We are a small firm that builds mechanical figures to order, each for a single customer. We want a clockwork musical automaton: a dressed girl on a low cloth-covered box, working a clown marionette on threads.

1. Volume: 40 a year, with the costume fitted to each by hand.
2. Power: wound by hand, with no battery or mains. One wind must run for at least 90 seconds.
3. Performance: she moves both arms and turns her head at least 12 degrees each way. The clown's head must rise at least 35 mm, at least twice in each round of the tune.
4. Tune: a known melody in rounds of 10 to 20 seconds, in step with the movement and clear across a living room.
5. Controls: the owner winds, starts and stops it at any point of the tune, from one side, without moving it.
6. Size: at least 430 mm tall, so that it reads from across a room. It must fit, key included, under a dust cover 350 mm deep, 300 mm wide and 550 mm high inside.
7. Mass: under 2 kg, so that one person can lift it down from a shelf.
8. Load: allow 45 g for the clown and the cross that he hangs from.
9. Handling: guests will touch it. A push of 2 N at a hand, up or down, or a twist of the head must do no harm.
10. Place: dry, heated rooms.
11. Service: the clockwork must come out for cleaning with hand tools, without unpicking the costume.
12. Cost: €2,500 each for materials, bought parts and labour. There is no money for moulds or dies.

Our shop has a sewing room, woodworking machines, lathes, mills, gear cutting, laser cutting, a press brake, soldering and 3D printers. Outside suppliers do casting, moulding, stamping, heat treatment, grinding, plating, springs, ceramics, clock parts and trimmings.

The designer's answer:

**What her right arm has to carry**

1. *Working load.* The cross hangs 137 mm in front of the shoulder axis: 0.045 kg × 9.81 × 137 mm = 60 N mm. Her own hand and forearm add about 15, so I design for 75 N mm.
2. *Touch load.* A push of 2 N down at the fingertips, up to 112 mm out, adds 224 N mm. The linkage must survive 300 N mm, though it need not keep moving.

**Clockwork in the box, joints in the chest**

3. *Motor in the box.* The chest is needed for the shoulder and neck cranks. A motor there would also put the key through her dress. The box is 230 × 185 × 57 mm over its cloth, with 49 mm between bottom cover and top board for a barrel 41 mm across.
4. *Rods through the legs.* Two 10 mm brass tubes carry her and hide three pull rods of 1.2 mm stainless wire. Cords over pulleys would be cheaper, but 1 mm of stretch on a 12 mm crank loses 5 degrees of arm. The rod stretches under 0.01 mm at its working load.
5. *Light structure.* The walls are 6 mm spruce and the top is 4 mm birch plywood. The motor plates are 1.5 mm brass with windows.

**One wind, and a steady enough tune**

6. *Spring.* A bought mainspring, 17 × 0.35 × 1300 mm, gives 0.56 N m wound and an estimated 0.32 after four turns. The barrel drives the camshaft by 80:40 teeth. At 15 s a cam turn, four barrel turns last 120 s. A fusee would even out the torque, but it adds a cone, a chain and hours of work. The brief lets a round vary from 10 to 20 s, so it loses on cost.
7. *Governor.* Pairs of 80:10 and 68:10, then a 28-tooth wheel on a two-start worm, turn a fan 8 × 6.8 × 14 = 762 times as fast as the cams, about 3,000 rpm. A spur pair in place of the worm would need 140 teeth on a 10-leaf pinion, 56 mm across at module 0.4, and the box has 49. The worm's lead angle is 30 degrees so that its wheel can drive it: tan 30° is 0.58, against about 0.15 for oiled friction.
8. *Stop.* At the fan the torque is only 280 / 762 = 0.4 N mm, even with the spring fully wound, so a 2 mm rod pushed into its path holds the whole train. The rod and the key both pass through the right wall.

**Tune and dance from one shaft**

9. *Music.* An 18-note comb and pinned cylinder are bought as a unit, since tuning our own combs would not fit the price. A 40:40 pair turns the cylinder once per cam turn, so music and movement stay in step. The unit is screwed under the top board, which acts as its sounding board. Slots let its gear mesh be set at assembly.
10. *Cams.* Three brass cams, 2 mm thick, work 1:1 steel levers. Three lobes lift the right arm, two the left, and an eccentric turns the head. They are set so that their loads peak apart.

**Three joints, need against supply**

11. *Right shoulder, 20 degrees.* 75 N mm / 12 mm = 6.3 N in the rod. The cam's steepest flank rises 7.7 mm per radian, so it takes 49 N mm. All three cams together peak at an estimated 78, and music and bearings bring that to 100. The spring gives 320 / 2 = 160 N mm at the camshaft after two minutes. The 3 mm shoulder shaft sees 75 / 5.1 = 15 MPa in torsion, and about as much in bending. Weight alone returns the arm.
12. *Left shoulder, 15 degrees.* It needs about 20 N mm, or 1.7 N in its rod. A light spring helps it back.
13. *Neck, 15 degrees each way.* It needs about 5 N mm. A bell crank turns the vertical pull into a turn of the 3 mm spindle, and a spring returns it.
14. *Hands off, or on.* Each rod's hook is closed over its lever's tail. A lifted arm just raises the lever off its cam, and the hook stays in place. The head sits on an O-ring that slips at about 40 N mm. Pressing an arm down does load the cam: 300 / 12 = 25 N, which puts 25 × 1.8 / 0.17 = 265 MPa in the hook of the rod. The 2 mm arm wire sees 300 / 0.79 = 380 MPa. Soft 304 yields at about 210, so both must be hard-drawn; the rods' temper isn't in the model yet.

**Clown, costume and the price**

15. *Threads.* Three run from the cross to the clown's right hand, right knee and head. Two run from her left hand to his left hand and foot. There are no electric leads or hoses.
16. *No tooling.* Torso halves and the clown's core are sintered nylon, because moulds are ruled out and the costume hides them. Heads, hands and feet are bought doll's parts in bisque and porcelain.

**Making**

- Plates, shoulder frame and worm bracket: laser-cut brass, bent except for the flat inner plate. Pivot holes are reamed afterwards, so the bends cannot shift them.
- Wheels, barrel, pillars and cams: free-cutting brass, turned, then hobbed or milled where needed.
- Pinions and worm: C45 steel, cut and hardened, with ground pivots.
- Pull rods and arm wires: stainless wire, bent.
- Box: laser-cut finger joints, glued.
- Garments: cut flat, then gathered and pressed on blocks.

**Assembly and service**

1. Glue and cover the box, and bolt on the legs.
2. Wind the spring into its barrel, then build the train between its plates. Set the worm's mesh, then ream and pin its bracket.
3. Add cams, levers and cam plate, and hang the motor on four screws.
4. Slide the music unit into mesh on a strip of paper, tighten it and wind the strip out.
5. Fit the key and stop rod, petticoat, hip block and shoulder frame.
6. Feed the rods up from below, hook them, set their length at the rod ends and close the hooks.
7. Close the torso, sew on the costume, fit the head and string the clown.
8. Run a full wind, then screw on the bottom cover.

To service the motor, take off the bottom cover, hold the key and lift the pawl to let the spring down, take off the key and stop rod, open the hooks from below, and lift the skirt and petticoat to reach the screws.

**Check against the brief**

| Need | Verdict |
|---|---|
| 90 s a wind | 120 s by the gearing; spring torque to be tested |
| Head 12° each way | Met: 15° |
| Clown's head up 35 mm, twice a round | Not safely met: by geometry the cross lifts its end of the thread by 44 mm and the head by at least 38, as the slanting thread swings upright; three times. The arm wire bends by an estimated 3 mm under the clown's weight, which takes all that was spare, and each 0.1 mm lost at the crank takes 1 mm more. So the right cam needs about 0.5 mm more lift, worth 5 mm at the cross |
| Known melody, rounds of 10 to 20 s, in step | Au clair de la lune; in step by gearing; 13 to 17.5 s estimated, to be tested |
| Clear across a room | To be tested |
| Wind, start and stop from one side | Met: both controls on her right |
| 430 mm tall, under the cover | Met: about 490 high, 285 deep, 225 wide with the key |
| Under 2 kg | 1.3 to 1.5 kg estimated; to be weighed |
| 45 g clown and cross | 100 N mm needed at the camshaft, 160 given; both are estimates, to be tested |
| 2 N at a hand, head twisted | To be tested: an arm pushed up stops only where its crank's tail meets the top of the shoulder frame, at least 9 degrees above its stroke, and pressing down or twisting relies on the rods' set-screw grip |
| Dry rooms | Met: oiled plain bearings, no seals |
| Clockwork out, costume intact | Met for the motor |
| 40 a year, costume fitted by hand | Open: shop and sewing hours for each figure must be counted |
| €2,500, no moulds | Not costed; parts and those hours must be priced before release; served by the bought music unit and doll's parts, laser-cut plates, sintered torso and plain barrel |

Weak spots:
- The tune slows as the spring runs down.
- The two left threads go slack while the clown is up.
- The shoulder joints, unlike the motor, are reached only by unpicking the back of the bodice. This stays open: either the bodice gets a back that unhooks, or the buyer must say whether these joints count as clockwork.
- The music mesh must be set again whenever the unit or the motor has been unscrewed.

design.py (build123d, millimetres) builds the pieces and their assembly, and ends with product, the parts list, where each made piece names the folder of its shop programs. Its other words: bodies: what moves as one, the first standing still; joins: how the copies of a body hold; joints: a tree, each at 0 in the pose drawn; holds_by: the pair that keeps a setting, or hand, or load; flexible: thin and springy; stops: copies that meet at the end of a range; couples: gears, screws, belts and cables; followers: pushed along until they touch; plucks: bent aside at the tip; springs: their two ends; cables: drawn only; order: each copy with the way it comes from, and how far; show: about six seconds of the product at work; teeth: the notes of a comb; slings: cloth or cord fast to two bodies; bends: pressed aside as the other moves; yearly: how many are made in a year; spec: the ratings, loads, sizes and flows of such a product; drives: what moves each axis; tools: tool points with their payload; tolerances: datums, sizes and fits that matter, by piece. Part 1 of 4:

FILE: design.py
"""Musical automaton: a girl on a cloth-covered box works a clown marionette. She faces -x; her left is -y."""

import functools
import math

from build123d import *


# ---- Box
BOX_L, BOX_W, BOX_H = 230, 185, 57  # over the cloth
COVER_T, CLOTH_SEAM, TURN_DOWN = 0.5, 0.2, 8
BRAID_W, BRAID_T, BRAID_PITCH = 12, 1.0, 7.5

# ---- Figure: axes
AXIS_X = -2  # neck and shoulder axes
SHOULDER_Z, WAIST_Z, HEM_Z, NECK_Z = 362, 303, 59, 379
RIGHT, LEFT = 1, -1
HEAD_POSE = 10  # turned to her left
ARM_PITCH = {RIGHT: -6, LEFT: 6}
ELBOW_X = {RIGHT: -22, LEFT: 6}  # from the shoulder axis
ELBOW_Y, ELBOW_DROP, FOREARM_YAW, FOREARM_L = 52, 45, 15, 64
WRIST_AT = {RIGHT: 60, LEFT: 68}  # from the elbow

# ---- Costume. A row is (height, centre x, centre y, reach to the front, to the back, to each side), inside the cloth.
SILK_T, LACE_T, STITCH = 0.8, 0.8, 0.02
ARMHOLE_Y, STAY_T, STAY_HOLE, GATHER_DROP = 37.5, 0.5, 10, 33
BODICE_FULL = 3  # 2 is an ellipse, 6 nearly square
BODICE = ((290, 0, 0, 29, 31, 36), (308, 0, 0, 29, 31, 36), (325, 0, 0, 29, 30, 36.3), (345, 0, 0, 28, 28, 38.5), (362, -1, 0, 24, 25, 40),
          (371, -2, 0, 21, 22, 38), (376, -2, 0, 19, 20, 31), (378.5, -2, 0, 17.5, 18, 20), (382, -2, 0, 16.5, 16.5, 16.5))
PUFF = ((-34, 1, 52, 3, 3, 3), (-33, 1, 52, 7, 7, 8), (-31.3, 0.9, 51.5, 13, 17, 14), (-26, 0.6, 50.5, 18, 27, 19), (-19, 0.4, 49, 19, 28, 20), (-10, 0.2, 48, 17, 24, 19),
        (2, 0, 46, 15, 20, 17), (12, 0, 45, 11, 16, 14), (17.5, -0.1, 44, 7, 9, 9), (19, -0.1, 44, 1.5, 1.5, 1.5))  # centre x as a share of the elbow's
PUFF_PLEATS, PUFF_PLEAT = 9, 0.075
SLEEVE = ((-14, 0, 0, 1.5, 1.5, 1.5), (-12.5, -1, 0, 6, 5, 5), (-8, -1, 0, 11, 10, 9), (-2, 0, 0, 13.3, 10.5, 10.5), (6, 0, 0, 13, 11, 10.5), (15, 0, 0, 10.5, 11, 10.3),
          (32, 0, 0, 9.8, 10.3, 9.8), (56, 0, 0, 7.7, 7.7, 7.7), (68, 0, 0, 7.5, 7.5, 7.5))  # along the forearm
# The skirt's radii every 45 degrees from the back, round by her right side.
SKIRT = ((55, 94, 90, 86, 90, 70, 72, 97, 111), (95, 94, 90, 86, 89, 69, 72, 93, 108), (135, 91, 86, 80, 83, 64, 69, 86, 103), (180, 86, 78, 70, 72, 56, 62, 77, 97),
         (225, 74, 65, 59, 59, 48, 55, 64, 81), (265, 58, 52, 49, 49, 41, 47, 52, 63), (290, 46, 45, 43, 44, 35, 41, 43, 50), (300, 36, 40, 38, 39, 31, 38, 38, 41), (306, 29, 37, 36, 36, 28.5, 36, 36, 36))
# Folds: (angle at the hem, angle at the waist, half width in degrees, depth as a share of the radius, height of the deepest place, half length)
SKIRT_FOLDS = ((174, 184, 11, 0.36, 60, 210), (206, 214, 4.5, 0.13, 215, 75), (150, 160, 5, 0.08, 230, 90), (296, 258, 6, 0.11, 260, 90), (322, 292, 6, 0.1, 240, 100), (252, 240, 9, 0.04, 80, 35))
SKIRT_GATHERS, SKIRT_GATHER = 15, 0.028
SKIRT_SEAM_X = 12
LACE_ROWS_Z, LACE_ROW_W, SCALLOP_H, SCALLOPS = (143, 106), 3.5, 3, 48
HEM_BAND_Z, HEM_BAND_W = 65, 6
BOWS = {LEFT: (223, 252, ((213, 93), (222, 99))), RIGHT: (143, 258, ((141, 108), (149, 104)))}  # angle and height of the knot, and of each tail's end
RIBBON_W, RIBBON_T = 9, 0.5
LAPEL = ((341, 194, 217), (349, 199, 228), (358, 205, 238), (366, 213, 243), (371, 222, 248))  # height, angle of the inner and the outer edge
PIPING = ((316, 182.5), (341, 190), (358, 201), (366, 208.5), (371, 217))
ROSETTE_AT, ELBOW_BOW_AT, ELBOW_BOW_SIZE, RUCHE_W, RUCHE_GATHERS = (204, 331), 20, 0.45, 6, 14
COLLAR_R, COLLAR_H = 18, 8.5
PETTICOAT = ((75, 0, 0, 30, 72, 62), (180, 0, 0, 30, 62, 52), (270, 0, 0, 29.5, 39, 39), (292, 0, 0, 28, 30.3, 35), (298, 0, 0, 27.8, 29.8, 34.8))

# ---- Head, about the neck axis
HEAD = ((377, 0, 0, 14.5, 14.5, 14.5), (386, 0, 0, 14.8, 14.8, 14.8), (389.5, 0, 0, 17.5, 17, 17), (391.5, 0, 0, 23, 18, 19), (395, 0, 0, 25.5, 20, 22), (402, 0, 0, 26.5, 24, 25),
        (410, 0, 0, 27, 28, 26.5), (420, 0, 0, 27, 31, 26.5), (430, 0, 0, 27.5, 32, 26.5), (440, 0, 0, 27, 32, 26), (449, 0, 0, 24.5, 30, 24), (456, 0, 0, 20, 26, 20.5))
HEAD_FULL, HEAD_WALL, CEMENT = 2.3, 2.2, 0.2  # fired pieces vary, so each seat has room for cement all round
EYE_Y, EYE_Z, EYE_X, EYE_D, MOUTH_Z, MOUTH_W, MOUTH_H, MOUTH_X = 11, 423, -19.7, 10, 403, 11.5, 10, -25.5
# The modelling of the face: (y, z, half width, half height, rise), the same on both sides.
FACE = ((0, 413, 3.6, 3, 4.6), (0, 418.5, 2.8, 6, 2.4), (4, 411.5, 2.2, 2, 2), (11, 424, 7, 4.5, -2.4), (11, 423.5, 5, 3, 1.7), (11, 430, 8, 2.2, 0.9),
        (15, 410, 8, 8, 2.2), (0, 403, 9, 6.5, 2), (0, 408.3, 5, 1.4, 1.2), (0, 397.3, 4.5, 1.6, 1.6), (0, 393.5, 6, 2.5, 1.2))
PATE_T, PATE_X, PATE_SIZE, LINING_T = 6, 3, (43, 38), 1
WIG = ((388, 18, 2, 31, 40, 44), (392, 14, 4, 37, 44, 51), (405, 8, 6, 39, 46, 55), (422, 3, 5, 38, 46, 54), (440, 0, 2, 36, 46, 48), (456, -2, 0, 34, 42, 40),
       (469, -4, -1, 27, 32, 30), (477, -6, -1, 16, 19, 17), (480, -6, -1, 3, 3, 3))
HAIR_FALL = ((338, 58, -10, 2, 2, 8), (344, 57, -10, 7, 7, 20), (358, 55, -9, 11, 13, 33), (374, 52, -8, 14, 16, 38), (388, 47, -7, 16, 17, 36), (400, 38, -4, 8, 10, 24))
HAIRLINE = ((-27, 380), (-27, 405), (-23, 424), (-12, 438), (1, 446), (13, 446), (23, 436), (27, 415), (27, 380))
HAIRLINE_FLARE, LOCKS, LOCK = 16, 22, 0.03
BONNET_AT, BONNET_TILT, BONNET_YAW = (6, -2, 432), 38, -22  # its axis rises toward the back; she wears it to her left
CROWN = ((0, 0, 0, 47, 47, 47), (9, 0, 0, 46, 46, 46), (19, 0, 0, 41, 41, 41), (29, 0, 0, 32, 32, 32), (36, 0, 0, 19, 19, 19), (38.5, 0, 0, 3, 3, 3))
CROWN_RIM, CROWN_PLEATS, CROWN_PLEAT = 3, 16, 0.035
# The free edge of the brim: (angle, radius, place on the axis)
BRIM = ((100, 56, -18), (125, 55, -27), (148, 56, -24), (170, 60, -7), (190, 61, -2), (210, 56, -2), (230, 54, -9), (254, 53, -18), (277, 54, -22), (297, 60, -17), (318, 68, -3))
CROWN_FRILL = ((130, 45, 27), (200, 43, 33), (260, 38, 34), (300, 46, 31), (335, 54, 22))
FRILLS = {"inner": (BRIM, -3.6, -2.5, 47.3, 2.4, 26, 0.7), "brim": (BRIM, 0, 0, 47.8, 3.5, 15, 2.1), "crown": (CROWN_FRILL, 0, 0, 45, 19, 12, 1.8)}  # edge, its shift in radius and along the axis, the sewn edge, waves, their height
BONNET_CORD_D = 4.5

# ---- Cross and threads
STICK_D, BEAD_D, BEAD_IN, THREAD_D = 4, 5.2, 3, 0.3
BAR_L, STEM_L, STEM_BEYOND, CROSS_PIN_D = 60, 66, 6, 1
CROSS_AT, BAR_WAY, STEM_WAY = (-139, 44, 330), (31, -46, 21), (46, 24, -24)

# ---- Clown
CLOWN_AT, CLOWN_YAW, CLOWN_LEAN = (-113, 35, 65), 12, 28
CLOWN_BODY = ((-10.5, 0, 0, 3, 3, 5), (-7, 0, 0, 8, 9, 12), (0, 0, 0, 11, 11, 14), (8, 0, 0, 9.5, 9.5, 12.5), (12, 0, 0, 9.5, 9.5, 12.5), (22, 0, 0, 10.5, 10.5, 15), (29, 0, 0, 9, 9, 15), (34, 0, 0, 6, 6, 8), (36, 0, 0, 5, 5, 5), (39, 0, 0, 5, 5, 5))
CLOWN_HEAD = ((36, 0, 0, 4.5, 4.5, 4.5), (38, 0, 0, 7.5, 5, 6), (41, 0, 0, 10, 8.5, 9.5), (46, 0, 0, 11, 11, 11), (52, 0, 0, 11, 11.5, 11), (57, 0, 0, 8.5, 9, 8.5), (60, 0, 0, 2, 2, 2))
CLOWN_FACE = ((0, 45.5, 1.6, 1.6, 2), (4.2, 48.3, 2.2, 1.1, -1.3), (5, 44, 3, 2.5, 0.8), (0, 42, 2.6, 0.7, -1))
CLOWN_CAP = ((50, 0, 0, 11.1, 11.6, 11.1), (52.5, 0, 0, 11, 11.5, 11), (59, 0, 0, 9.5, 10, 11), (68, -1, 0, 5, 5, 6.5), (76, -3, 0, 1, 1, 1))
CLOWN_CAP_RIM, CAP_CORD_D, BOBBLE_D, BOBBLE_AT = 52, 1.2, 4.4, (14.4, 56.1)
CLOWN_PEG, CLOWN_HOLLOW, CLOWN_TENON, CLOWN_EASE = (4.6, 6), (17, 49), 6, 0.6  # the neck's peg; the head's hollow and its height; how far hands and feet reach into the cloth; room round each limb's top
CLOWN_SLEEVE_R, CLOWN_SLEEVE_L, CLOWN_WRIST_R = 6.5, 21, 4.6
CLOWN_TROUSER_R, CLOWN_ANKLE_R, CLOWN_FOOT_L, SOLE_SIZE, SOLE_T = 9.2, 4.6, 17, (16, 8.5), 2
CLOWN_TROUSER_L, CLOWN_KNEE, CLOWN_TOE = {RIGHT: 38, LEFT: 47}, {RIGHT: (0, -10), LEFT: (-5.5, -1.5)}, {RIGHT: 50, LEFT: 0}
CLOWN_SHOULDER, CLOWN_HIP = (0, 15, 24), (-7, 10.3, 0)
CLOWN_FLANK, CLOWN_LAP = (12, 14), 18  # the flat round each shoulder and its lean; the lean of the flat behind his thighs
CLOWN_ARM_WAY = {RIGHT: (-11, 17, 3), LEFT: (6, -19, -13)}
CLOWN_LEG_WAY = {RIGHT: (-27, -31, -9), LEFT: (-22, 1, -44)}
CLOWN_RUFFS = {"upper": (37.5, 20, 33, 40, 11), "lower": (34, 23, 17, 34.5, 13)}  # height at the neck, radius, height of the edge in front and at the sides, waves

# ---- Woodwork
PLY_T, TOP_T, BOTTOM_T, JOINT_PLAY, TAB_L = 6, 4, 3, 0.1, 30
WOOD_L, WOOD_W, DECK_Z = BOX_L - 2 * COVER_T, BOX_W - 2 * COVER_T, BOX_H - COVER_T
CEILING_Z = DECK_Z - TOP_T
FINGER_Z, SIDE_TABS, END_TABS = (17, 34), (-60, 60), (-45, 45)
BLOCK_W, BLOCK_Z, BLOCK_PILOT = 14, 3.5, (1.4, 12)
BLOCKS_AT = [(i * (WOOD_L / 2 - PLY_T - BLOCK_W / 2), j * (WOOD_W / 2 - PLY_T - BLOCK_W / 2)) for i in (-1, 1) for j in (-1, 1)]

# ---- Fits and small fastenings
PLAY, END_PLAY, EDGE = 0.04, 0.1, 0.2  # off each running shaft; along it; broken edges
CLEAR = {2: 2.4, 2.5: 2.9, 3: 3.4}
PIN_D, PIN_HOLE = 2, 2.05  # ISO 2338 pins, with room for solder
HUB_L, HUB_WALL, HUB_SCREW = 5.5, 3, 2.5  # every set screw and small nut is locked with a drop of thread lacquer
CONE_SCREW_L, CONE_TIP, DIMPLE_D, DIMPLE_PILOT = 4, 0.6, 2, (1, 0.9)  # a cone point in a 90 degree dimple clocks each cam, crank and camshaft wheel, and places it along its shaft
PRESS = 0.02  # on small pins and spigots in reamed holes

# ---- Spring motor. Places are (x, z), and its shafts lie along y. Pivots and worm run in synthetic clock oil; cams and mainspring are greased
PLATE_T, BEND_R, MOTOR_GAP = 1.5, 1.5, 34
INNER_Y, CAM_PLATE_Y = 32.5, -30.4  # the faces that the pillars stand on
OUTER_Y = INNER_Y + MOTOR_GAP
PLATE_X, CAM_PLATE_X, PLATE_Z, PLATE_CORNER = (-22, 107.5), (25, 72), (4.5, 46.5), 2
FLANGE_L, OUTER_FLANGE_X, CAM_FLANGE_X, FLANGE_HOLE = 14, (29, 61), (30, 67), 9
CLINCH_HOLE = 4.2  # for M3 self-clinching nuts
MOTOR_SCREWS = [(x, OUTER_Y + PLATE_T - FLANGE_HOLE) for x in (34, 56)] + [(x, CAM_PLATE_Y - PLATE_T + FLANGE_HOLE) for x in (35, 62)]
PILLARS_AT, LONG_PILLARS_AT = ((-17, 9), (-17, 42), (102.5, 9), (102.5, 42.5)), ((36, 9), (65, 42))
PILLAR_D, SPIGOT_D, SPIGOT_L, PILLAR_SCREW, PILLAR_THREAD_L = 5, 4, 1.3, 2.5, 7
MODULE, TRAIN_MODULE, BACKLASH, WHEEL_T = 0.5, 0.4, 0.1, 2  # backlash as a share of the module
BARREL_TEETH, CAM_TEETH, GREAT_TEETH, SECOND_TEETH, WORM_TEETH, WORM_STARTS = 80, 40, 80, 68, 28, 2  # the fan turns 762 times to the cams' once, which takes about 15 seconds
LEAVES, PINION_SHIFT = 10, 0.4
CAM_AT, BARREL_BEARING, SECOND_BEARING, THIRD_BEARING = (54, 22), 10, 185, 180  # each arbor's direction from the one before
CAM_WHEEL_Y, GREAT_WHEEL_Y, SECOND_WHEEL_Y, WORM_Y, MUSIC_WHEEL_Y = 33.7, 55.5, 42, 46, -32.8
CAMSHAFT_D, ARBOR_D, PIVOT_D, PIVOT_L, PINION_L = 4, 3, 2, 1.8, 4
BARREL_Y, BARREL_D, BARREL_BORE, BARREL_ROOM, BARREL_WALL, BARREL_WHEEL_T, LID_D = 33.5, 38.6, 36, 17.6, 1.2, 2.5, 36.6
LID_PRESS = 0.07  # each lid is turned to fit its barrel
CORE_D, JOURNAL_D, WIND_PIVOTS, SQUARE, KEY_THREAD, KEY_THREAD_L = 9, 7, (4, 6), 4.5, 4, 7
THREAD_RELIEF = 3, 1.5
CLIP_GROOVE, CLIP_D, CLIP_T, CLIP_MOUTH, KEY_SEAT_L = (4, 0.8), 9, 0.7, 3.3, 1.2  # a DIN 6799 clip keeps the ratchet on its square; the key seats on the square's end
HOOK_NECK, HOOK_HEAD, HOOK_RIVET, ARBOR_HOOK_L = (2.4, 0.5), (3.6, 0.5), (3, 0.5), 6  # each hook's head overhangs the spring by 0.55
EYE_WIDTHS, EYE_L = (2.5, 3.8), 1.6  # the spring's pear-shaped eyes go over the heads, and draw up on the necks
MAINSPRING_W, MAINSPRING_T, MAINSPRING_TURNS = 17, 0.35, 18.5  # 1300 long: 0.56 N m wound, 0.32 after the four turns of two minutes
RATCHET_T, RATCHET_R, RATCHET_ROOT, RATCHET_TEETH = 2, 9, 7.6, 12
PAWL_FROM_ARBOR, PAWL_HEEL = (-15, -12), (11.4, -0.5)
BUSH_D, BUSH_FLANGE, BUSH_SCREW = 4, (6.5, 0.7), 2
CLICK_D, CLICK_R, CLICK_LEG, CLICK_REACH, CLICK_TAIL, CLICK_HOLE, CLICK_SET = 0.5, 1.35, 21, (19, 11), 8, 0.6, 6  # wire springs of the pawl and the stop rod; CLICK_SET: degrees that the long leg stands open when free
CLICK_SPACER = 4.5, 1.1  # it lifts the wire to the middle of the pawl, and lets its tail stand straight in its hole
KEY_D, KEY_HOLE, KEY_L, KEY_SLIT, BOW_T, BOW_R = 7, 8, 28, (1.6, 6), 1.5, 9  # the bow drives the stem by the cheeks of its slit; soft solder keeps it there
WORM_MODULE, WORM_HELIX, WORM_L, WORM_BACKLASH = 0.8, 30, 8, 0.08  # so steep that the wheel drives it up to a friction of 0.4
WORM_ADDENDUM, WORM_WHEEL_ADDENDUM, WORM_CLEARANCE = 0.7, 0.6, 0.25  # short teeth leave the worm a stout core
FOOT_BUSH = 1, 3, 2  # a clock bush for the worm's lower pivot: bore, outside, height
BRACKET_W, BRACKET_GAP, BRACKET_SCREWS, BRACKET_PINS, WORM_BUSH_D, WORM_BUSH_FLANGE = 8, 19, (-2.4, 2.4), (-6, 6), 5.5, (7, 0.8)  # two steady pins fix the depth of the mesh
BRACKET_T, WORM_SHAKE, WORM_TIP = 2, (0.3, 0.6), (0.8, 0.6)  # the driven worm rises onto its tip, so that neither collar rubs
END_PLATE_W, END_PLATE_T, END_PLATE_R, END_PLATE_Z, END_PLATE_L, END_SCREWS = 11, 0.8, 3.2, (25.5, 48), 24, ((-3, 28.5), (3, 28.5))
FAN_R, FAN_H, FAN_T, FAN_Z, FAN_HUB = 18.8, 11, 0.5, 34.5, 4
FAN_WINDOW_X = (-9.5, 21.5)
INNER_WINDOWS = ((43, 96), (8.5, 17)), ((38, 59), (27, 42.5)), ((71, 97), (33, 42.5)), ((-17, -1), (14, 28)), ((13, 30), (8.5, 16)), ((60, 77), (21, 29))
OUTER_WINDOWS = ((-12, 15), (8.5, 22)), ((18, 62), (26.5, 42)), ((68, 97), (34, 42.5)), ((20, 61), (8.5, 16))
CAM_WINDOWS = ((30, 47), (15, 33)), ((61, 68), (9, 35))
STOP_AT, STOP_D, STOP_TIP_Y, STOP_TRAVEL, STOP_L, STOP_COLLAR, KNOB_D, KNOB_L = (-2, 38), 2, 65, 6, 39, (8, 5), 8, 8

# ---- Music unit
MUSIC_AXIS, MUSIC_BED, MUSIC_BED_X, MUSIC_BED_Y = 12, 2.5, (-40, 10), (3.5, 36)
CYLINDER_D, CYLINDER_Y, CYLINDER_PIN, COMB_PITCH, COMB_T, COMB_TOOTH, COMB_GAP = 15, 7, (0.4, 0.6), 1.25, 0.3, 0.95, 0.45
MUSIC_HOLES = ((-20, 8), (-20, 31), (6, 20))
MUSIC_SCREW, CYLINDER_ARBOR_D = 2.5, 2.5  # the cylinder runs in the two bearings of its bedplate
MUSIC_SLIDE = 1  # each way along x, in the top board's slots: the cylinder's mesh is set at assembly, before the screws are tightened
COMB = (0, 2, 4, 5, 6, 7, 7, 7, 8, 8, 9, 11, 14, 14, 14, 15, 15, 16)  # steps of the scale from C5; notes that repeat quickly have two or three teeth, plucked in turn
NOTES = [round(523.25 * 2 ** ((12 * (k // 7) + (0, 2, 4, 5, 7, 9, 11)[k % 7]) / 12)) for k in COMB]
MELODY = (7, 7, 7, 8, 9, None, 8, None, 7, 9, 8, 8, 7, None, 11, 14, 14, 14, 14, 15, 16, None, 15, None, 14, 16, 15, 15, 14, None, None, None)  # Au clair de la lune
BASS = (0, 2, 0, 4, 2, 4, 0, 2, 0, 4, 2, 6, 5, 4, 0, None)

# ---- Cams, levers and rods
CAM_R, CAM_T, CAM_LOBES = 16, 2, {"right": (3, 8.5), "left": (2, 11)}  # lobes and their radius; the head's cam is an eccentric
LEVER_AT, LEVER_ARM, LEVER_T, LEVER_SHAFT_D, LEVER_EYE_R, NOSE_R, KNUCKLE, TAIL_R, NOTCH_W = (32, 38.5), 22, 2, 4, 4.2, 2.5, 3.5, 2.4, 2
LEVER_SPIGOT_D, LEVER_PLAY = 3, 0.2
ROD_D, ROD_GUIDE_D, ROD_FUNNEL, ROD_TIP_Z = 1.2, 1.6, (4.5, 3.5), -4.5  # a funnel above each leg's socket leads the rod into its guide
ROD_HOOK = 1.8, 1.4, 90  # radius, return, and the angle by which pliers close its end over the lever's tail, so that it stays in the notch when the rod is pushed
OPEN_HOOK = ROD_HOOK[0], round(ROD_HOOK[1] + ROD_HOOK[0] * math.radians(ROD_HOOK[2]), 1)  # as it goes in from below
ROD_Y = {"right": 18, "left": -18, "head": -22}
ROD_SIDE = {"right": 1, "left": -1, "head": 1}  # the side of its crank that each rod lies on
HOOK_WAY = {"right": 1, "left": 1, "head": -1}  # from each rod to its lever
LEVER_Y = {name: y + HOOK_WAY[name] * ROD_HOOK[0] for name, y in ROD_Y.items()}
ROD_END_D, ROD_END_Z, ROD_END_EYE, ROD_END_BORE, ROD_END_MOUTH, ROD_SCREW, ROD_SCREW_Z = 5.5, (-11, 2.5), 2.2, (1.3, 8.5), 2.3, 2, -8.5  # heights from the crank pin
CRANK_OFFSET, CRANK_PIN_L, SPACER_D = (ROD_END_D + CAM_T) / 2 + END_PLAY, 8, 6
CRANK_Y = {name: y - ROD_SIDE[name] * CRANK_OFFSET for name, y in ROD_Y.items()}
STROKE = {"right": 20, "left": 15, "head": 15}
RAISED, ARM_DROP = {"right": 0, "left": 1}, 6  # degrees: each arm stands this far above the bottom of its stroke, and can drop this far onto its post

# ---- Legs, shoulders and neck
CRANK_ARM, CRANK_POSE, CRANK_R, CRANK_HUB_D, CRANK_TAIL_R, HOOK_HOLE = 12, 10, 4.5, 8, 2.5, 1.2
LEG_X, LEG_Y, LEG_D, LEG_WALL, LEG_TOP = 10, 20, 10, 0.5, 306
FOOT_BORE, FOOT_STUD, FOOT_THREAD_L, FOOT_FLANGE, FOOT_SPIGOT_L = 7, 10.5, 7, (18, 1.5), 10  # M10 x 1 lamp thread
HIP_X, HIP_Z, FRAME_Y, FRAME_X, FRAME_Z = (-19, 19), (294, 318), 29, (-17, 5), (305, 370)
HIP_SCREW_AT, HIP_PILOT, HIP_DOWELS, HIP_DOWEL_L = (-6, 311), (2.1, 14), ((-13.5, 311), (1.5, 311)), 8  # the dowels stand the frame upright, and so centre the neck in the torso
SHAFT_D, SHAFT_BOSS_D, SHAFT_INNER_Y = 3, 6, 2.5
NECK_TUBE_D, NECK_TUBE_L, NECK_SPIGOT_D, NECK_FLANGE_D = 14, 13.5, 8, 10
NECK_RING, RING_GROOVE, RING_Z, PEG_D, PLUG_BORE = (4, 2), (4.1, 2.6), 4, 7.1, 7.3  # O-ring 4 x 2, squeezed 20 %: the head slips on it if it is twisted, and pulls off
FORK_R, FORK_L, FORK_HOLE = 1.8, 8, 1.3  # a staple of the rods' wire
NECK_ARM, GUIDE_ARM, RETURN_ARM, BELL_Z, BELL_ARM = 8, 10, 13, 332, 12
BELL_HUB_D, BELL_EYE_R, BELL_THROAT_R, BELL_THREAD_L = 6.5, 3, 5.5, 6  # the hub runs on a steel bush, and keeps the long bell pin from cocking the crank
STOP_POST_OUT, ANCHOR_AT, NECK_ANCHOR_AT = 7.5, (-13, 329.5), (FRAME_X[0] + CRANK_TAIL_R, 348.4)  # the neck spring's loop goes round the cheek's front edge
POST_BODY, POST_END, POST_GROOVE = (5, 12), (3, 5), (2, 0.8)
SPRINGS = {"left": (3.5, 0.3, 40), "head": (3.5, 0.3, 36)}  # outside, wire, coils. The right arm has none: its own weight brings it down, with or without the clown
PLUG_D, PLUG_H = 22, 12
TORSO_WALL, TORSO_RIBS_Y, NECK_HOLE_D, ARMHOLE_X, ARMHOLE_Z = 2, (-12, 12), 34, (-18, 16), (326, 372.5)
HATCH_SIZE, HATCH_Z, HATCH_R = (52, 46), 345, 5  # in her back, under the bodice: the key reaches the cranks and rod ends through it
WIRE_D, WIRE_BEND, WIRE_KNEE, HAND_TENON = 2, 4, 27, 14  # hard-drawn wire, which is bent with pliers to set the hands
FOREARM_WADDING, WADDING_EASE = (9, 45), 0.3


# ---------------------------------------------------------------- Sculpted forms
ON_FLOOR = (Align.CENTER, Align.CENTER, Align.MIN)


def sin(a):
    return math.sin(math.radians(a))


def cos(a):
    return math.cos(math.radians(a))


def steps(first, last, count):
    return [first + (last - first) * k / count for k in range(count + 1)]


def bell(offset, width):
    return math.exp(-((offset / width) ** 2))


@functools.cache
def fairing(rows):
    """The run along the profile from each row to the next, and slopes that never overshoot a row."""
    gaps = [math.hypot(b[0] - a[0], max(abs(v - u) for u, v in zip(a[1:], b[1:]))) for a, b in zip(rows, rows[1:])]
    rates = [[(v - u) / gap for u, v in zip(a, b)] for a, b, gap in zip(rows, rows[1:], gaps)]
    return gaps, [rates[0], *([2 * p * q / (p + q) if p * q > 0 else 0 for p, q in zip(a, b)] for a, b in zip(rates, rates[1:])), rates[-1]]


def row_along(rows, run):
    gaps, slopes = fairing(rows)
    k = 0
    while k < len(gaps) - 1 and run > gaps[k]:
        run, k = run - gaps[k], k + 1
    t, gap = run / gaps[k], gaps[k]
    return [(1 + 2 * t) * (1 - t) ** 2 * a + t * (1 - t) ** 2 * gap * p + t * t * (3 - 2 * t) * b + t * t * (t - 1) * gap * q
            for a, b, p, q in zip(rows[k], rows[k + 1], slopes[k], slopes[k + 1])]


@functools.cache
def row_at(rows, z):
    low, high = -1, sum(fairing(rows)[0]) + 1
    for _ in range(40):
        middle = (low + high) / 2
        low, high = (middle, high) if row_along(rows, middle)[0] < z else (low, middle)
    return row_along(rows, low)


def levels(rows, count):
    """Heights at even steps along the profile."""
    return [row_along(rows, run)[0] for run in steps(0, sum(fairing(rows)[0]), count)]


def form_of(rows, full=2, swell=None):
    """A surface through rows: it gives the point at an angle and a height. swell adds pleats, as a share of the radius."""
    def point(a, z):
        _, x, y, front, back, side = row_at(rows, z)
        r = (abs(cos(a) / (back if cos(a) > 0 else front)) ** full + abs(sin(a) / side) ** full) ** (-1 / full)
        r *= 1 + (swell(a, z) if swell else 0)
        return Vector(x + r * cos(a), y + r * sin(a), z)
    return point


def normal(form, a, z):
    return (form(a + 0.05, z) - form(a - 0.05, z)).cross(form(a, z + 0.005) - form(a, z - 0.005)).normalized()


def above(form, a, z, lift):
    return form(a, z) + normal(form, a, z) * lift if lift else form(a, z)


def lofted(form, heights, angles, lift=0):
    """The solid within a form, grown by lift."""
    angles = steps(0, 360, angles)[:-1] if isinstance(angles, int) else angles
    rings = [[above(form, a, z, lift) for a in angles] for z in heights]
    for end in (0, -1):
        level = sum(p.Z for p in rings[end]) / len(angles)
        rings[end] = [Vector(p.X, p.Y, level) for p in rings[end]]
    return Solid.make_loft([Wire([Edge.make_spline(ring, periodic=True, parameters=list(range(len(angles) + 1)))]) for ring in rings])


def room(x=(-300, 300), y=(-300, 300), z=(-300, 600)):
    return Solid.make_box(x[1] - x[0], y[1] - y[0], z[1] - z[0], Plane((x[0], y[0], z[0])))


def cloth(block, trim, thickness=SILK_T):
    """A cloth panel, cut flat, gathered and pressed on its block, as it lies between its seams. Its turned-in allowances are left out"""
    with BuildPart() as panel:
        add(block(thickness))
        add(trim, mode=Mode.INTERSECT)
        add(block(0), mode=Mode.SUBTRACT)
    return panel.part


def strip(sections):
    """A ribbon or lace through cross-sections, each a list of corners."""
    rails = [Edge.make_spline(list(rail), parameters=list(range(len(sections)))) for rail in zip(*sections)]
    faces = [Face.make_surface_from_curves(a, b) for a, b in zip(rails, rails[1:] + rails[:1])]
    for corners in (sections[0], sections[-1]):
        across = [Edge.make_line(corners[k], corners[-1 - k]) for k in range(len(corners) // 2)]
        faces += [Face.make_surface_from_curves(a, b) for a, b in zip(across, across[1:])]
    solid = Solid(Shell(faces))
    return solid if solid.volume > 0 else Solid(solid.wrapped.Reversed())


def band(lines, thickness=LACE_T):
    """A strip through lines of points across it, thickened toward the side from which they run to the right."""
    sections = []
    for k, line in enumerate(lines):
        before, after = lines[max(k - 1, 0)], lines[min(k + 1, len(lines) - 1)]
        ups = [(line[-1] - line[0]).cross(b - a).normalized() * thickness for a, b in zip(before, after)]
        sections.append(line + [p + up for p, up in zip(line, ups)][::-1])
    return strip(sections)


def ringed(lines, out, up=0):
    """A strip round the z axis, thickened outward and upward."""
    return strip([line + [p + Vector(p.X, p.Y, 0).normalized() * out + Vector(0, 0, up) for p in line[::-1]] for line in lines])


def sewn_on(form, lines, lift, thickness=LACE_T):
    """A strip that lies on a form; each line across it lists (angle, height, extra lift)."""
    return strip([[above(form, a, z, lift + extra) for a, z, extra in line] + [above(form, a, z, lift + extra + thickness) for a, z, extra in line[::-1]] for line in lines])


def cord(points, d):
    path = Edge.make_spline([Vector(p) for p in points])
    return Solid.sweep(Face(Wire.make_circle(d / 2, Plane(path @ 0, z_dir=path % 0))), Wire([path]))


def relief(form, bumps):
    """A form with a face modelled on its front."""
    def point(a, z):
        p = form(a, z)
        rise = sum(h * bell(z - at_z, tall) * sum(bell(p.Y - y, wide) for y in {at_y, -at_y}) for at_y, at_z, wide, tall, h in bumps)
        return p - Vector(rise if cos(a) < 0 else 0, 0, 0)
    return point


def face_angles(count):
    return [180 + 180 * (0.35 * u + 0.65 * u ** 3) for u in steps(-1, 1, count)[:-1]]


def aimed(origin, way, x_way):
    """A place whose z runs along way and whose x leans toward x_way."""
    z, x = Vector(way).normalized(), Vector(x_way)
    return Location(Plane(origin, x_dir=x - z * x.dot(z), z_dir=z))


def spot(place, *point):
    return (place * Pos(*point)).position


def way_of(place, *way):
    return spot(place, *way) - place.position


# ---------------------------------------------------------------- Places of the figure's parts
HEAD_PLACE = Pos(AXIS_X, 0, 0) * Rot(0, 0, HEAD_POSE)
BONNET_IN_HEAD = Pos(BONNET_AT) * Rot(0, 0, BONNET_YAW) * Rot(0, 90 - BONNET_TILT, 0)
BONNET_PLACE = HEAD_PLACE * BONNET_IN_HEAD
ARM_PLACE = {side: Pos(AXIS_X, 0, SHOULDER_Z) * Rot(0, ARM_PITCH[side], 0) for side in (RIGHT, LEFT)}
FOREARM_WAY = (-cos(FOREARM_YAW), sin(FOREARM_YAW), 0)
FOREARM_PLACE = {side: ARM_PLACE[side] * aimed((ELBOW_X[side], side * ELBOW_Y, -ELBOW_DROP), FOREARM_WAY, (0, 0, -1)) for side in (RIGHT, LEFT)}
STEM_PLACE = aimed(CROSS_AT, STEM_WAY, BAR_WAY)
BAR_PLACE = STEM_PLACE * Pos(0, STICK_D, 0) * Rot(0, 90, 0)
CLOWN_PLACE = Pos(CLOWN_AT) * Rot(0, 0, CLOWN_YAW) * Rot(0, CLOWN_LEAN, 0)
CLOWN_ARM_PLACE = {side: aimed(spot(CLOWN_PLACE, CLOWN_SHOULDER[0], side * CLOWN_SHOULDER[1], CLOWN_SHOULDER[2]), CLOWN_ARM_WAY[side], (0, 0, -1) if side == RIGHT else (1, 0.5, -0.3)) for side in (RIGHT, LEFT)}
CLOWN_LEG_PLACE = {side: aimed(spot(CLOWN_PLACE, CLOWN_HIP[0], side * CLOWN_HIP[1], CLOWN_HIP[2]), CLOWN_LEG_WAY[side], (0, 0, -1) if side == RIGHT else (1, -0.5, 0)) for side in (RIGHT, LEFT)}


# ---------------------------------------------------------------- Costume
def skirt_form(a, z):
    radii = row_at(SKIRT, z)[1:]
    k, t = int(a // 45), a % 45 / 45
    p, q, r, s = (radii[(k + i) % 8] for i in (-1, 0, 1, 2))
    radius = q + t * (r - p + t * (2 * p - 5 * q + 4 * r - s + t * (3 * (q - r) + s - p))) / 2
    share, free = (z - HEM_Z) / (WAIST_Z - HEM_Z), 1 - bell(z - WAIST_Z, 14)
    folds = sum(depth * bell(a % 360 - low - (high - low) * share, wide) * bell(z - at, long) for low, high, wide, depth, at, long in SKIRT_FOLDS)
    gathers = SKIRT_GATHER * (0.35 + share) * (1.2 + 0.6 * cos(a)) * sin(SKIRT_GATHERS * a + 70 * sin(2 * a))
    radius *= 1 + free * (gathers - folds)
    return Vector(radius * cos(a), radius * sin(a), z)


bodice_form = form_of(BODICE, BODICE_FULL)


@functools.cache
def skirt_block(lift):
    return lofted(skirt_form, levels(SKIRT, 30), 144, lift)


@functools.cache
def bodice_block(lift):
    return lofted(bodice_form, levels(BODICE, 26), 48, lift)


def puff_rows(side):
    return tuple((z, x * ELBOW_X[side], side * y, *reach) for z, x, y, *reach in PUFF)


def puff_block(side, lift):
    pleats = lambda a, z: PUFF_PLEAT * sin(PUFF_PLEATS * side * a + 7 * z) * (1 - bell(z + GATHER_DROP, 2))
    return lofted(form_of(puff_rows(side), 2, pleats), levels(puff_rows(side), 30), 72, lift)


sleeve_form = form_of(SLEEVE, 2, lambda a, z: 0.05 * bell(z - 18, 14) * sin(40 * z + 80 * cos(a)) * sin(a) ** 2)


def sleeve_block(lift):
    return lofted(sleeve_form, levels(SLEEVE, 36), 24, lift)


def petticoat_block(lift):
    return lofted(form_of(PETTICOAT, BODICE_FULL), levels(PETTICOAT, 16), 32, lift)


def make_skirt_front():
    return cloth(skirt_block, room(x=(-200, SKIRT_SEAM_X), z=(HEM_Z, WAIST_Z)))


def make_skirt_back():
    return cloth(skirt_block, room(x=(SKIRT_SEAM_X, 200), z=(HEM_Z, WAIST_Z)))


def make_bodice_front():
    return cloth(bodice_block, room(x=(-100, AXIS_X), y=(-ARMHOLE_Y, ARMHOLE_Y), z=(WAIST_Z, NECK_Z + 1)))


def make_bodice_back():
    return cloth(bodice_block, room(x=(AXIS_X, 100), y=(-ARMHOLE_Y, ARMHOLE_Y), z=(WAIST_Z, NECK_Z + 1)))


def make_puff(side):
    return cloth(functools.partial(puff_block, side), room(y=sorted((side * (ARMHOLE_Y + STAY_T), side * 100)), z=(-GATHER_DROP, 100)))


def make_right_puff():
    return make_puff(RIGHT)


def make_left_puff():
    return make_puff(LEFT)


def make_stay(side):
    """The head of the puff is gathered onto its edge, and it is sewn into the armhole"""
    seam = Plane.XZ.offset(-side * (ARMHOLE_Y + STAY_T))
    rim = max(section(puff_block(side, SILK_T), seam).faces(), key=lambda face: face.area).outer_wire()
    with BuildPart() as stay:
        with BuildSketch():
            make_face(Wire.make_polygon([(p.X, p.Z) for p in (rim @ t for t in steps(0, 1, 48)[:-1])]).edges())
            Circle(STAY_HOLE / 2, mode=Mode.SUBTRACT)
        extrude(amount=STAY_T, dir=(0, 0, 1))
    return stay.part


def make_right_stay():
    return make_stay(RIGHT)


def make_left_stay():
    return make_stay(LEFT)


def make_arm_wadding(side):
    """The upper arm, wound on the wire; it keeps the puff full"""
    with BuildPart() as wadding:
        add(lofted(form_of(puff_rows(side), 2, lambda a, z: -PUFF_PLEAT), levels(puff_rows(side), 20), 20, -WADDING_EASE))
        add(room(y=sorted((side * (ARMHOLE_Y + STAY_T + WADDING_EASE), side * 100)), z=(1 - GATHER_DROP, 100)), mode=Mode.INTERSECT)
        with Locations(Rot(-90 * side, 0, 0)):
            Cylinder(SHAFT_BOSS_D / 2 + WADDING_EASE, SHAFT_INNER_Y + sum(length for _, length in SHOULDER_LANDS) + WADDING_EASE, align=ON_FLOOR, mode=Mode.SUBTRACT)
        add(bent_wire(arm_path(side), WIRE_D + 2 * STITCH, WIRE_BEND).moved(Pos(0, side * ELBOW_Y, 0)), mode=Mode.SUBTRACT)
    return wadding.part


def make_forearm_wadding():
    with BuildPart() as wadding:
        add(lofted(sleeve_form, steps(*FOREARM_WADDING, 18), 24, -WADDING_EASE))
        Cylinder(WIRE_D / 2 + STITCH, FOREARM_L, align=ON_FLOOR, mode=Mode.SUBTRACT)
    return wadding.part


def make_top_sleeve():
    return cloth(sleeve_block, room(x=(GATHER_DROP - ELBOW_DROP, 0), z=(-100, FOREARM_L)))


def make_under_sleeve():
    return cloth(sleeve_block, room(x=(0, 100), z=(-100, FOREARM_L)))


def make_elbow_ruche():
    """Shirred ribbon round the elbow, tied in the bow."""
    lines = [[(a, ELBOW_BOW_AT + RUCHE_W * k / 2, (0.5 + 0.3 * abs(k)) * (1 + sin(RUCHE_GATHERS * a + 90 * k))) for k in (-1, 0, 1)] for a in steps(-150, 150, 6 * RUCHE_GATHERS)]
    return sewn_on(sleeve_form, lines, SILK_T + STITCH, RIBBON_T)


def make_petticoat():
    return cloth(petticoat_block, room(z=(PETTICOAT[0][0] + 4, HIP_Z[0])))


def make_lace_row(z):
    lines = [[(a, z - LACE_ROW_W - SCALLOP_H * abs(sin(a * SCALLOPS / 2)), 0), (a, z, 0)] for a in steps(0.3, 359.7, 6 * SCALLOPS)]
    return sewn_on(skirt_form, lines, SILK_T + STITCH)


def make_hem_band():
    lines = [[(a, HEM_BAND_Z + HEM_BAND_W * k / 6, 0.7 * (k % 2)) for k in range(7)] for a in steps(0.3, 359.7, 180)]
    return sewn_on(skirt_form, lines, SILK_T + STITCH)


def make_waist_cord():
    """Once round the waist and looped at the front, with a short and a long end."""
    knot = above(bodice_form, 184, WAIST_Z + 2, SILK_T + 0.8)
    short = [above(skirt_form, a, z, lift) for a, z, lift in ((191, 281, 2.4), (189, 290, 2.4), (186, 297, 2.4), (186.5, 302, 2.2))]
    belt = [above(bodice_form, a, WAIST_Z + 2, SILK_T + 0.8) for a in steps(-166, 170, 42)]
    loop = [knot + Vector(p) for p in ((-1.5, 3, 0.5), (-4.5, 1, -3), (-9, 3, -11), (-11, 10, -14), (-9, 15, -8), (-6.5, 11, -1), (-6.5, 3, 2.5), (-5, -4, 0))]
    end = [above(skirt_form, a, z, 4) for a, z in ((200, 293), (201, 272), (195, 252), (191, 240), (187, 228))]
    return cord([*short, *belt, *loop, *end], 1.6)


def bow_place(side):
    a, z, _ = BOWS[side]
    return aimed(above(skirt_form, a, z, SILK_T + STITCH), normal(skirt_form, a, z) + Vector(cos(a), sin(a), 0.4), (sin(a), -cos(a), 0))


def make_bow(size=1.0):
    """A ribbon bow: two loops and the knot round them."""
    with BuildPart() as bow:
        for turn, reach in ((4, 27), (228, 22)):
            lines = []
            for t in steps(14, 346, 28):
                out, wide = reach * sin(t / 2), 2.4 + 5.2 * sin(172 * sin(t / 2) ** 2.2)
                lines.append([Vector(out, y, 4.2 + 0.06 * out - 2.6 * sin(t) * sin(t / 2) - 1.2 * cos(t / 2)).rotate(Axis.Z, 180 + turn) * size for y in (wide, -wide)])
            add(band(lines, LACE_T * size))
        with Locations((0, 0, 4 * size)):
            Sphere(5.2 * size)
        split(bisect_by=Plane.XY)
    return bow.part


def make_bow_tail(side, which):
    a0, z0, ends = BOWS[side]
    a1, z1 = ends[which]
    lines = []
    for t in steps(0, 1, 60):
        z = z0 - 4 + (z1 - z0 + 4) * t
        half = math.degrees((RIBBON_W / 2 * min(1, 0.6 + 2 * t) + 0.4 * sin(5400 * t)) / math.hypot(*tuple(skirt_form(a0, z))[:2]))
        a = a0 + (a1 - a0) * t + (2 * which - 1) * 3.8 * (1 - t)
        lift = min(2, 16 * t) + which * 1.1 * min(1, 16 * t)
        lines.append([(a + half * k, z, lift) for k in (1, 0, -1)])
    return sewn_on(skirt_form, lines, SILK_T + STITCH)


def lapel_angle(side, a):
    return a if side == LEFT else 360 - a


def make_lapel(side):
    """Gathered lace from the shoulder down to the middle of the chest."""
    lines = []
    for k, z in enumerate(levels(LAPEL, 36)):
        _, inner, outer = row_at(LAPEL, z)
        outer += 2.5 * abs(sin(30 * k))
        lines.append([(lapel_angle(side, inner + (outer - inner) * t), z, t * (1.5 + 1.3 * sin(60 * k + 200 * t))) for t in steps(0, 1, 4)])
    return sewn_on(bodice_form, lines, SILK_T + STITCH)


def make_piping(side):
    return cord([above(bodice_form, lapel_angle(side, row_at(PIPING, z)[1]), z, SILK_T + 1.25) for z in levels(PIPING, 12)], 2.5)


def make_rosette():
    with BuildPart() as rosette:
        Cylinder(3, 2, align=ON_FLOOR)
        with Locations((0, 0, 3)):
            Sphere(2.6)
        with PolarLocations(4.4, 7):
            with Locations(Location((0, 0, 3), (0, -25, 0))):
                Cylinder(1.85, 2)
                Box(5, 1.4, 1.2)
    return rosette.part


def make_collar():
    lines = [[Vector((COLLAR_R + r) * cos(a), (COLLAR_R + r) * sin(a), z) for r, z in ((0.5 + 0.5 * sin(24 * a), COLLAR_H - 0.5 * sin(24 * a)), (0, 0))] for a in steps(1, 359, 120)]
    return ringed(lines, LACE_T)


def make_shoulder_roll(side):
    """The lapel's lace, turned over at the shoulder."""
    path = [above(bodice_form, lapel_angle(side, a), z, lift) for a, z, lift in ((212, 366, 8), (226, 372, 8.5), (245, 375.5, 5.6), (270, 376.5, 4.1), (295, 376, 4.2))]
    return cord(path, 7)


# ---------------------------------------------------------------- Head
def make_head():
    """Slip-cast bisque, open at the crown and the neck."""
    inside = tuple((z, x, y, *(r - HEAD_WALL for r in reach)) for z, x, y, *reach in HEAD[4:])
    with BuildPart() as head:
        add(lofted(relief(form_of(HEAD, HEAD_FULL), FACE), levels(HEAD, 60), face_angles(64)))
        add(lofted(form_of(inside, HEAD_FULL), levels(inside, 10), 24), mode=Mode.SUBTRACT)
        with Locations((0, 0, HEAD[0][0])):  # seat of the neck plug
            Cylinder(PLUG_D / 2 + CEMENT, PLUG_H, align=ON_FLOOR, mode=Mode.SUBTRACT)
            Cylinder(PLUG_D / 2 - 1.5, 25, align=ON_FLOOR, mode=Mode.SUBTRACT)
        with BuildSketch(Plane.YZ.offset(MOUTH_X)):
            with Locations((0, MOUTH_Z)):
                Ellipse(MOUTH_W / 2, MOUTH_H / 2)
        extrude(amount=-12, mode=Mode.SUBTRACT)
        with BuildSketch(Plane.YZ.offset(MOUTH_X)):  # seat of the lining
            with Locations((0, MOUTH_Z)):
                Ellipse(MOUTH_W / 2 + 1.7, MOUTH_H / 2 + 1.7)
        extrude(amount=10, mode=Mode.SUBTRACT)
        eyes = [(y, EYE_Z) for y in (EYE_Y, -EYE_Y)]
        with BuildSketch(Plane.YZ.offset(EYE_X)):
            with Locations(*eyes):
                Ellipse(4.3, 1.7)
        extrude(amount=-12, mode=Mode.SUBTRACT)
        with Locations(*[Location((EYE_X, y, z), (0, 90, 0)) for y, z in eyes]):  # sockets of the glass eyes
            Sphere(EYE_D / 2 + 0.03, mode=Mode.SUBTRACT)
            Cylinder(EYE_D / 2 + 0.2, 8, align=ON_FLOOR, mode=Mode.SUBTRACT)
    return head.part


def make_eye():
    with BuildPart() as eye:
        Sphere(EYE_D / 2)
    return eye.part


def make_mouth_lining():
    with BuildPart() as lining:
        with BuildSketch():
            SlotOverall(MOUTH_W + 2.6, MOUTH_H + 2.2)
        extrude(amount=LINING_T)
    return lining.part


def make_pate():
    with BuildPart() as pate:
        with BuildSketch():
            SlotOverall(*PATE_SIZE)
        extrude(amount=PATE_T)
    return pate.part

def make_wig():
    locks = lambda a, z: LOCK * (sin(LOCKS * a + 90 * sin(3 * a) + 2 * z) - 0.5)
    cap = tuple((z, 0, 0, *reach) for z, *reach in ((380, 28.5, 33, 27.5), (430, 28.5, 33, 27.5), (442, 27.8, 32.6, 26.8), (452, 24.5, 30, 24), (HEAD[-1][0] + PATE_T, 20.5, 26.5, 21)))
    crown = [(row_at(CROWN, z)[3] - STITCH, z) for z in levels(CROWN, 14) if z > CROWN_RIM + 1]
    rim, axis = row_at(CROWN, CROWN_RIM)[3] - STITCH, Axis.Z.located(BONNET_IN_HEAD)
    with BuildPart() as wig:
        add(lofted(form_of(WIG, 2.4, locks), levels(WIG, 14), 5 * LOCKS))
        add(lofted(form_of(HAIR_FALL, 2, lambda a, z: 0.07 * sin(12 * a + 3 * z)), levels(HAIR_FALL, 12), 60))  # the long hair
        with BuildSketch(Plane(BONNET_IN_HEAD * Location(Plane.XZ))):  # pressed in by the crown
            Polygon((0, crown[-1][1]), *crown[::-1], (rim, CROWN_RIM - 0.5), (rim + 8, CROWN_RIM - 0.5), (100, 45), (100, 90), (0, 90), align=None)
        revolve(axis=axis, mode=Mode.SUBTRACT)
        with BuildSketch(Plane(BONNET_IN_HEAD * Rot(0, 0, BRIM[0][0] - 3) * Location(Plane.XZ))):  # and by the brim
            Polygon((rim - 0.5, CROWN_RIM), (rim - 0.5, -20), (rim + 1.5, -32), (rim + 30, -45), (rim + 30, 20), align=None)
        revolve(axis=axis, revolution_arc=BRIM[-1][0] - BRIM[0][0] + 6, mode=Mode.SUBTRACT)
        add(lofted(form_of(cap, HEAD_FULL), levels(cap, 10), 24), mode=Mode.SUBTRACT)
        for x, flare in ((-4, 0), (-50, HAIRLINE_FLARE)):  # the opening for the face
            line = [(y + flare * min(y, 0) / 27, z) for y, z in HAIRLINE]
            with BuildSketch(Plane.YZ.offset(x)):
                with BuildLine():
                    Spline(*line)
                    Line(line[-1], line[0])
                make_face()
        loft(mode=Mode.SUBTRACT)
    return wig.part


def crown_block(lift):
    pleats = lambda a, z: CROWN_PLEAT * (1 + sin(CROWN_PLEATS * a + 60 * sin(14 * z))) * (1 - bell(z - CROWN_RIM, 6))
    return lofted(form_of(CROWN, 2, pleats), levels(CROWN, 16), 6 * CROWN_PLEATS, lift)


def make_bonnet_crown():
    return cloth(crown_block, room(z=(CROWN_RIM, 100)))


def make_frill(name):
    """Gathered lace with a scalloped edge."""
    edge, wider, further, r0, z0, waves, wave = FRILLS[name]
    lines = []
    for t in steps(0, 1, 12 * waves):
        a, phase = edge[0][0] + (edge[-1][0] - edge[0][0]) * t, 360 * waves * t + 110 * sin(1300 * t)
        _, r1, z1 = row_at(edge, a)
        root, out = Vector(r0, z0), Vector(r1 + wider - r0, z1 + further - z0) * (1 + 0.04 * sin(3 * phase))
        up = Vector(-out.Y, out.X).normalized() * (1 if out.Y < 0 else -1)
        across = [root + out * k + up * wave * (k * sin(phase) + 1.6 * k * (1 - k)) for k in (0, 0.35, 0.7, 1)]
        lines.append([[Vector(p.X * cos(a), p.X * sin(a), p.Y) for p in (q + up * lift for q in across)] for lift in (0, LACE_T)])
    return strip([under + over[::-1] for under, over in lines])


def make_bonnet_cord():
    """Three strands, laid up."""
    r, sections = CROWN[0][3] + 1.3 + BONNET_CORD_D / 2, []
    for k, a in enumerate(steps(BRIM[0][0], BRIM[-1][0], 130)):
        corners = [(BONNET_CORD_D / 2 * (1 if i % 2 else 0.62), 60 * i + 24 * k) for i in range(6)]
        sections.append([Vector((r + d * cos(t)) * cos(a), (r + d * cos(t)) * sin(a), CROWN_RIM + 3.6 + d * sin(t)) for d, t in corners])
    return strip(sections)


# ---------------------------------------------------------------- Hands and cross
def make_hand(side):
    """A closed bisque hand, thumb up."""
    wrist = WRIST_AT[side]
    cuff = row_at(SLEEVE, wrist - 3)[3] - 0.05
    rows = ((wrist - HAND_TENON, 0, 0, 6.5, 6.5, 6.5), (wrist - 10, 0, 0, cuff, cuff, cuff), (wrist - 3, 0, 0, cuff, cuff, cuff), (wrist + 1, 0, 0, 6.4, 6.4, 5.4), (wrist + 6, -1, side, 7, 7, 4.8), (wrist + 13, -2, 2 * side, 7.6, 7.6, 4.2), (wrist + 17, -2, 2 * side, 6, 6, 2.4))
    with BuildPart() as hand:
        add(lofted(form_of(rows), levels(rows, 22), 16))
        for x, long in ((-7.2, 9), (-3.7, 10), (-0.2, 9), (3.2, 7)):  # fingers
            path = [(x, 2.5 * side, wrist + 12), (x - 0.3, 2.5 * side, wrist + 12 + 0.7 * long), (x - 0.5, -1.5 * side, wrist + 13.5 + long), (x - 0.5, -6 * side, wrist + 11 + long)]
            add(cord(path, 3.3))
            with Locations(path[-1]):
                Sphere(1.75)
        thumb = [(-4, 0, wrist + 4), (-8.5, -2.5 * side, wrist + 9), (-10, -4 * side, wrist + 16)]
        add(cord(thumb, 3.8))
        with Locations(thumb[-1]):
            Sphere(2)
        Cylinder(WIRE_D / 2 + CEMENT, wrist + 0.5, align=ON_FLOOR, mode=Mode.SUBTRACT)  # for the arm wire
        if side == RIGHT:  # her grip on the cross
            with Locations(FOREARM_PLACE[RIGHT].inverse() * STEM_PLACE * Pos(0, 0, STEM_L - STEM_BEYOND - 5)):
                Sphere(5.4)
                Cylinder(STICK_D / 2 + CEMENT, 10, mode=Mode.SUBTRACT)
                Cylinder(STICK_D / 2 + CEMENT, 20, align=(Align.CENTER, Align.CENTER, Align.MAX), mode=Mode.SUBTRACT)
    return hand.part


def make_right_hand():
    return make_hand(RIGHT)


def make_left_hand():
    return make_hand(LEFT)


def stick(first, last, beads):
    """A turned stick, drilled for the pin where the two cross."""
    with BuildPart() as piece:
        with Locations((0, 0, first)):
            Cylinder(STICK_D / 2, last - first, align=ON_FLOOR)
        with Locations(*[(0, 0, z) for z in beads]):
            Sphere(BEAD_D / 2)
        with Locations(Rot(90, 0, 0)):
            Cylinder(CROSS_PIN_D / 2, 2 * STICK_D, mode=Mode.SUBTRACT)
    return piece.part


def make_cross_bar():
    return stick(-BAR_L / 2, BAR_L / 2, (BEAD_IN - BAR_L / 2, BAR_L / 2 - BEAD_IN))


def make_cross_stem():
    return stick(-STEM_BEYOND, STEM_L - STEM_BEYOND, (BEAD_IN - STEM_BEYOND,))


# ---------------------------------------------------------------- Clown
clown_form = form_of(CLOWN_BODY, BODICE_FULL)


def limb_block(r, length, cuff, knee, lift):
    """A sleeve or trouser leg: round at the joint, gathered at the cuff."""
    r -= SILK_T
    dome = tuple((-r * cos(a), 0, 0, *[r * sin(a)] * 3) for a in (8, 30, 50, 70, 90))
    rows = (*dome, (0.5 * length, *knee, r, r, r), (length - CLOWN_TENON, 0, 0, *[cuff + 0.6] * 3), (length, 0, 0, cuff, cuff, cuff), (length + 3, 0, 0, cuff, cuff, cuff))
    pleats = lambda a, z: 0.09 * sin(6 * a + 9 * z) * bell(z - 0.5 * length, 0.22 * length)
    return lofted(form_of(rows, 2, pleats), levels(rows, 24), 30, lift)


def clown_sleeve_block(lift):
    return limb_block(CLOWN_SLEEVE_R, CLOWN_SLEEVE_L, CLOWN_WRIST_R, (0, 0), lift)


def clown_trouser_block(side, lift):
    return limb_block(CLOWN_TROUSER_R, CLOWN_TROUSER_L[side], CLOWN_ANKLE_R, CLOWN_KNEE[side], lift)


def clown_cap_block(lift):
    return lofted(form_of(CLOWN_CAP), levels(CLOWN_CAP, 12), 16, lift)


def clown_suit_block(lift):
    """It is hollowed round the top of each limb, which touches the suit only at the stitches that it swings on."""
    inside, shift = SILK_T - lift, CLOWN_EASE - STITCH
    (x, y, z), (flank, lean), hip = CLOWN_SHOULDER, CLOWN_FLANK, toward(CLOWN_HIP[::2], -shift, 30)
    with BuildPart() as block:
        add(lofted(clown_form, levels(CLOWN_BODY, 24), 28, -inside))
        for side in (RIGHT, LEFT):
            split(bisect_by=Plane((x, side * flank, z), z_dir=(0, -side * cos(lean), -sin(lean))).offset(inside))
            with Locations((x, side * (y + shift), z)):
                Sphere(CLOWN_SLEEVE_R + CLOWN_EASE + inside, mode=Mode.SUBTRACT)
        with BuildSketch(Plane.XZ):  # his lap
            Polygon(hip, toward(hip, 30, 180), toward(hip, 30, 270 + CLOWN_LAP), align=None)
            offset(amount=CLOWN_TROUSER_R + CLOWN_EASE + inside)
        extrude(amount=2 * y, both=True, mode=Mode.SUBTRACT)
        split(bisect_by=Plane(CLOWN_PLACE.inverse() * Pos(0, 0, BOX_H + inside)))  # his seat
    return block.part


def make_clown_suit_front():
    return cloth(clown_suit_block, room(x=(-50, 0), z=(-50, CLOWN_HEAD[0][0])))


def make_clown_suit_back():
    return cloth(clown_suit_block, room(x=(0, 50), z=(-50, CLOWN_HEAD[0][0])))


def make_clown_sleeve():
    """One of the two panels of a sleeve."""
    return cloth(clown_sleeve_block, room(x=(0, 50), z=(-50, CLOWN_SLEEVE_L)))


def make_clown_trouser(side, front):
    seam = CLOWN_KNEE[side][0] / 2
    return cloth(functools.partial(clown_trouser_block, side), room(x=(-50, seam) if front else (seam, 50), z=(-50, CLOWN_TROUSER_L[side])))


def make_clown_wadding(block, length):
    with BuildPart() as wadding:
        add(block(-STITCH))
        add(room(z=(-50, length - CLOWN_TENON)), mode=Mode.INTERSECT)
    return wadding.part


def make_clown_ankle_band():
    lines = [[Vector(r * cos(a), r * sin(a), z) for r, z in ((CLOWN_ANKLE_R + SILK_T + 0.5, -4), (CLOWN_ANKLE_R + SILK_T + STITCH, 0))] for a in steps(3, 357, 24)]
    return ringed(lines, RIBBON_T)


def make_clown_cap():
    return cloth(clown_cap_block, room(z=(CLOWN_CAP_RIM, 100)))


def make_clown_cap_band():
    """The turned-up brim, drawn out to a point at each side."""
    form, lines = form_of(CLOWN_CAP), []
    for a in steps(2, 358, 60):
        low = above(form, a, CLOWN_CAP_RIM + 1, SILK_T + STITCH)
        lines.append([low, low + Vector(cos(a), sin(a), 0) * (0.5 + 4.5 * sin(a) ** 8) + Vector(0, 0, 3.5 - 2 * sin(a) ** 8)])
    return ringed(lines, LACE_T)


def make_clown_cap_cord():
    """It covers the cap's seam, from one point of the brim over the tip to the other."""
    form, lift = form_of(CLOWN_CAP), SILK_T + CAP_CORD_D / 2
    left, right = ([above(form, a, z, lift) for z in steps(59, 75, 6)] for a in (270, 90))
    return cord([*left, (*CLOWN_CAP[-1][1:3], CLOWN_CAP[-1][0] + lift), *right[::-1]], CAP_CORD_D)


def make_clown_bobble():
    with BuildPart() as bobble:
        Sphere(BOBBLE_D / 2)
    return bobble.part


def make_clown_body():
    """The core within his suit, with a peg for the head"""
    with BuildPart() as body:
        add(clown_suit_block(-STITCH))
        add(room(z=(-50, CLOWN_HEAD[0][0])), mode=Mode.INTERSECT)
        with Locations((0, 0, CLOWN_HEAD[0][0])):
            Cylinder(CLOWN_PEG[0] / 2, CLOWN_PEG[1], align=ON_FLOOR)
    return body.part


def make_clown_head():
    with BuildPart() as head:
        add(lofted(relief(form_of(CLOWN_HEAD), CLOWN_FACE), levels(CLOWN_HEAD, 28), face_angles(40)))
        with Locations((0, 0, CLOWN_HOLLOW[1])):  # slip-cast, and open at the neck
            Sphere(CLOWN_HOLLOW[0] / 2, mode=Mode.SUBTRACT)
        Cylinder(CLOWN_PEG[0] / 2 + CEMENT, CLOWN_HOLLOW[1], align=ON_FLOOR, mode=Mode.SUBTRACT)
    return head.part


def make_clown_hand():
    r = CLOWN_WRIST_R
    rows = ((-CLOWN_TENON, 0, 0, r - 0.4, r - 0.4, r - 0.4), (0, 0, 0, r, r, r), (7, -0.5, 0, 4.6, 4.6, 4.4), (15, -4, 0, 3.8, 3.8, 3.2), (21, -8.5, 0, 4.6, 4.6, 3.6), (25, -11, 0, 3.4, 3.4, 2.8), (26.5, -11.5, 0, 1, 1, 1))
    with BuildPart() as hand:
        add(lofted(form_of(rows), levels(rows, 16), 16))
        with Locations((-11, 0, 18.5)):  # thumb
            Sphere(1.9)
    return hand.part


def make_clown_foot():
    r = CLOWN_ANKLE_R
    rows = ((-CLOWN_TENON, 0, 0, r - 0.4, r - 0.4, r - 0.4), (0, 0, 0, r, r, r), (6, 0, 0, 4.6, 4.8, 4.5), (11, 0, 0, 4.2, 3.8, 3.6), (14.5, -2, 0, 7, 5.6, 4), (CLOWN_FOOT_L, -3.5, 0, 8, 7, 4.2))
    with BuildPart() as foot:
        add(lofted(form_of(rows), levels(rows, 14), 20))
    return foot.part


def make_clown_sole():
    with BuildPart() as sole:
        with BuildSketch():
            SlotOverall(*SOLE_SIZE)
        extrude(amount=SOLE_T)
    return sole.part
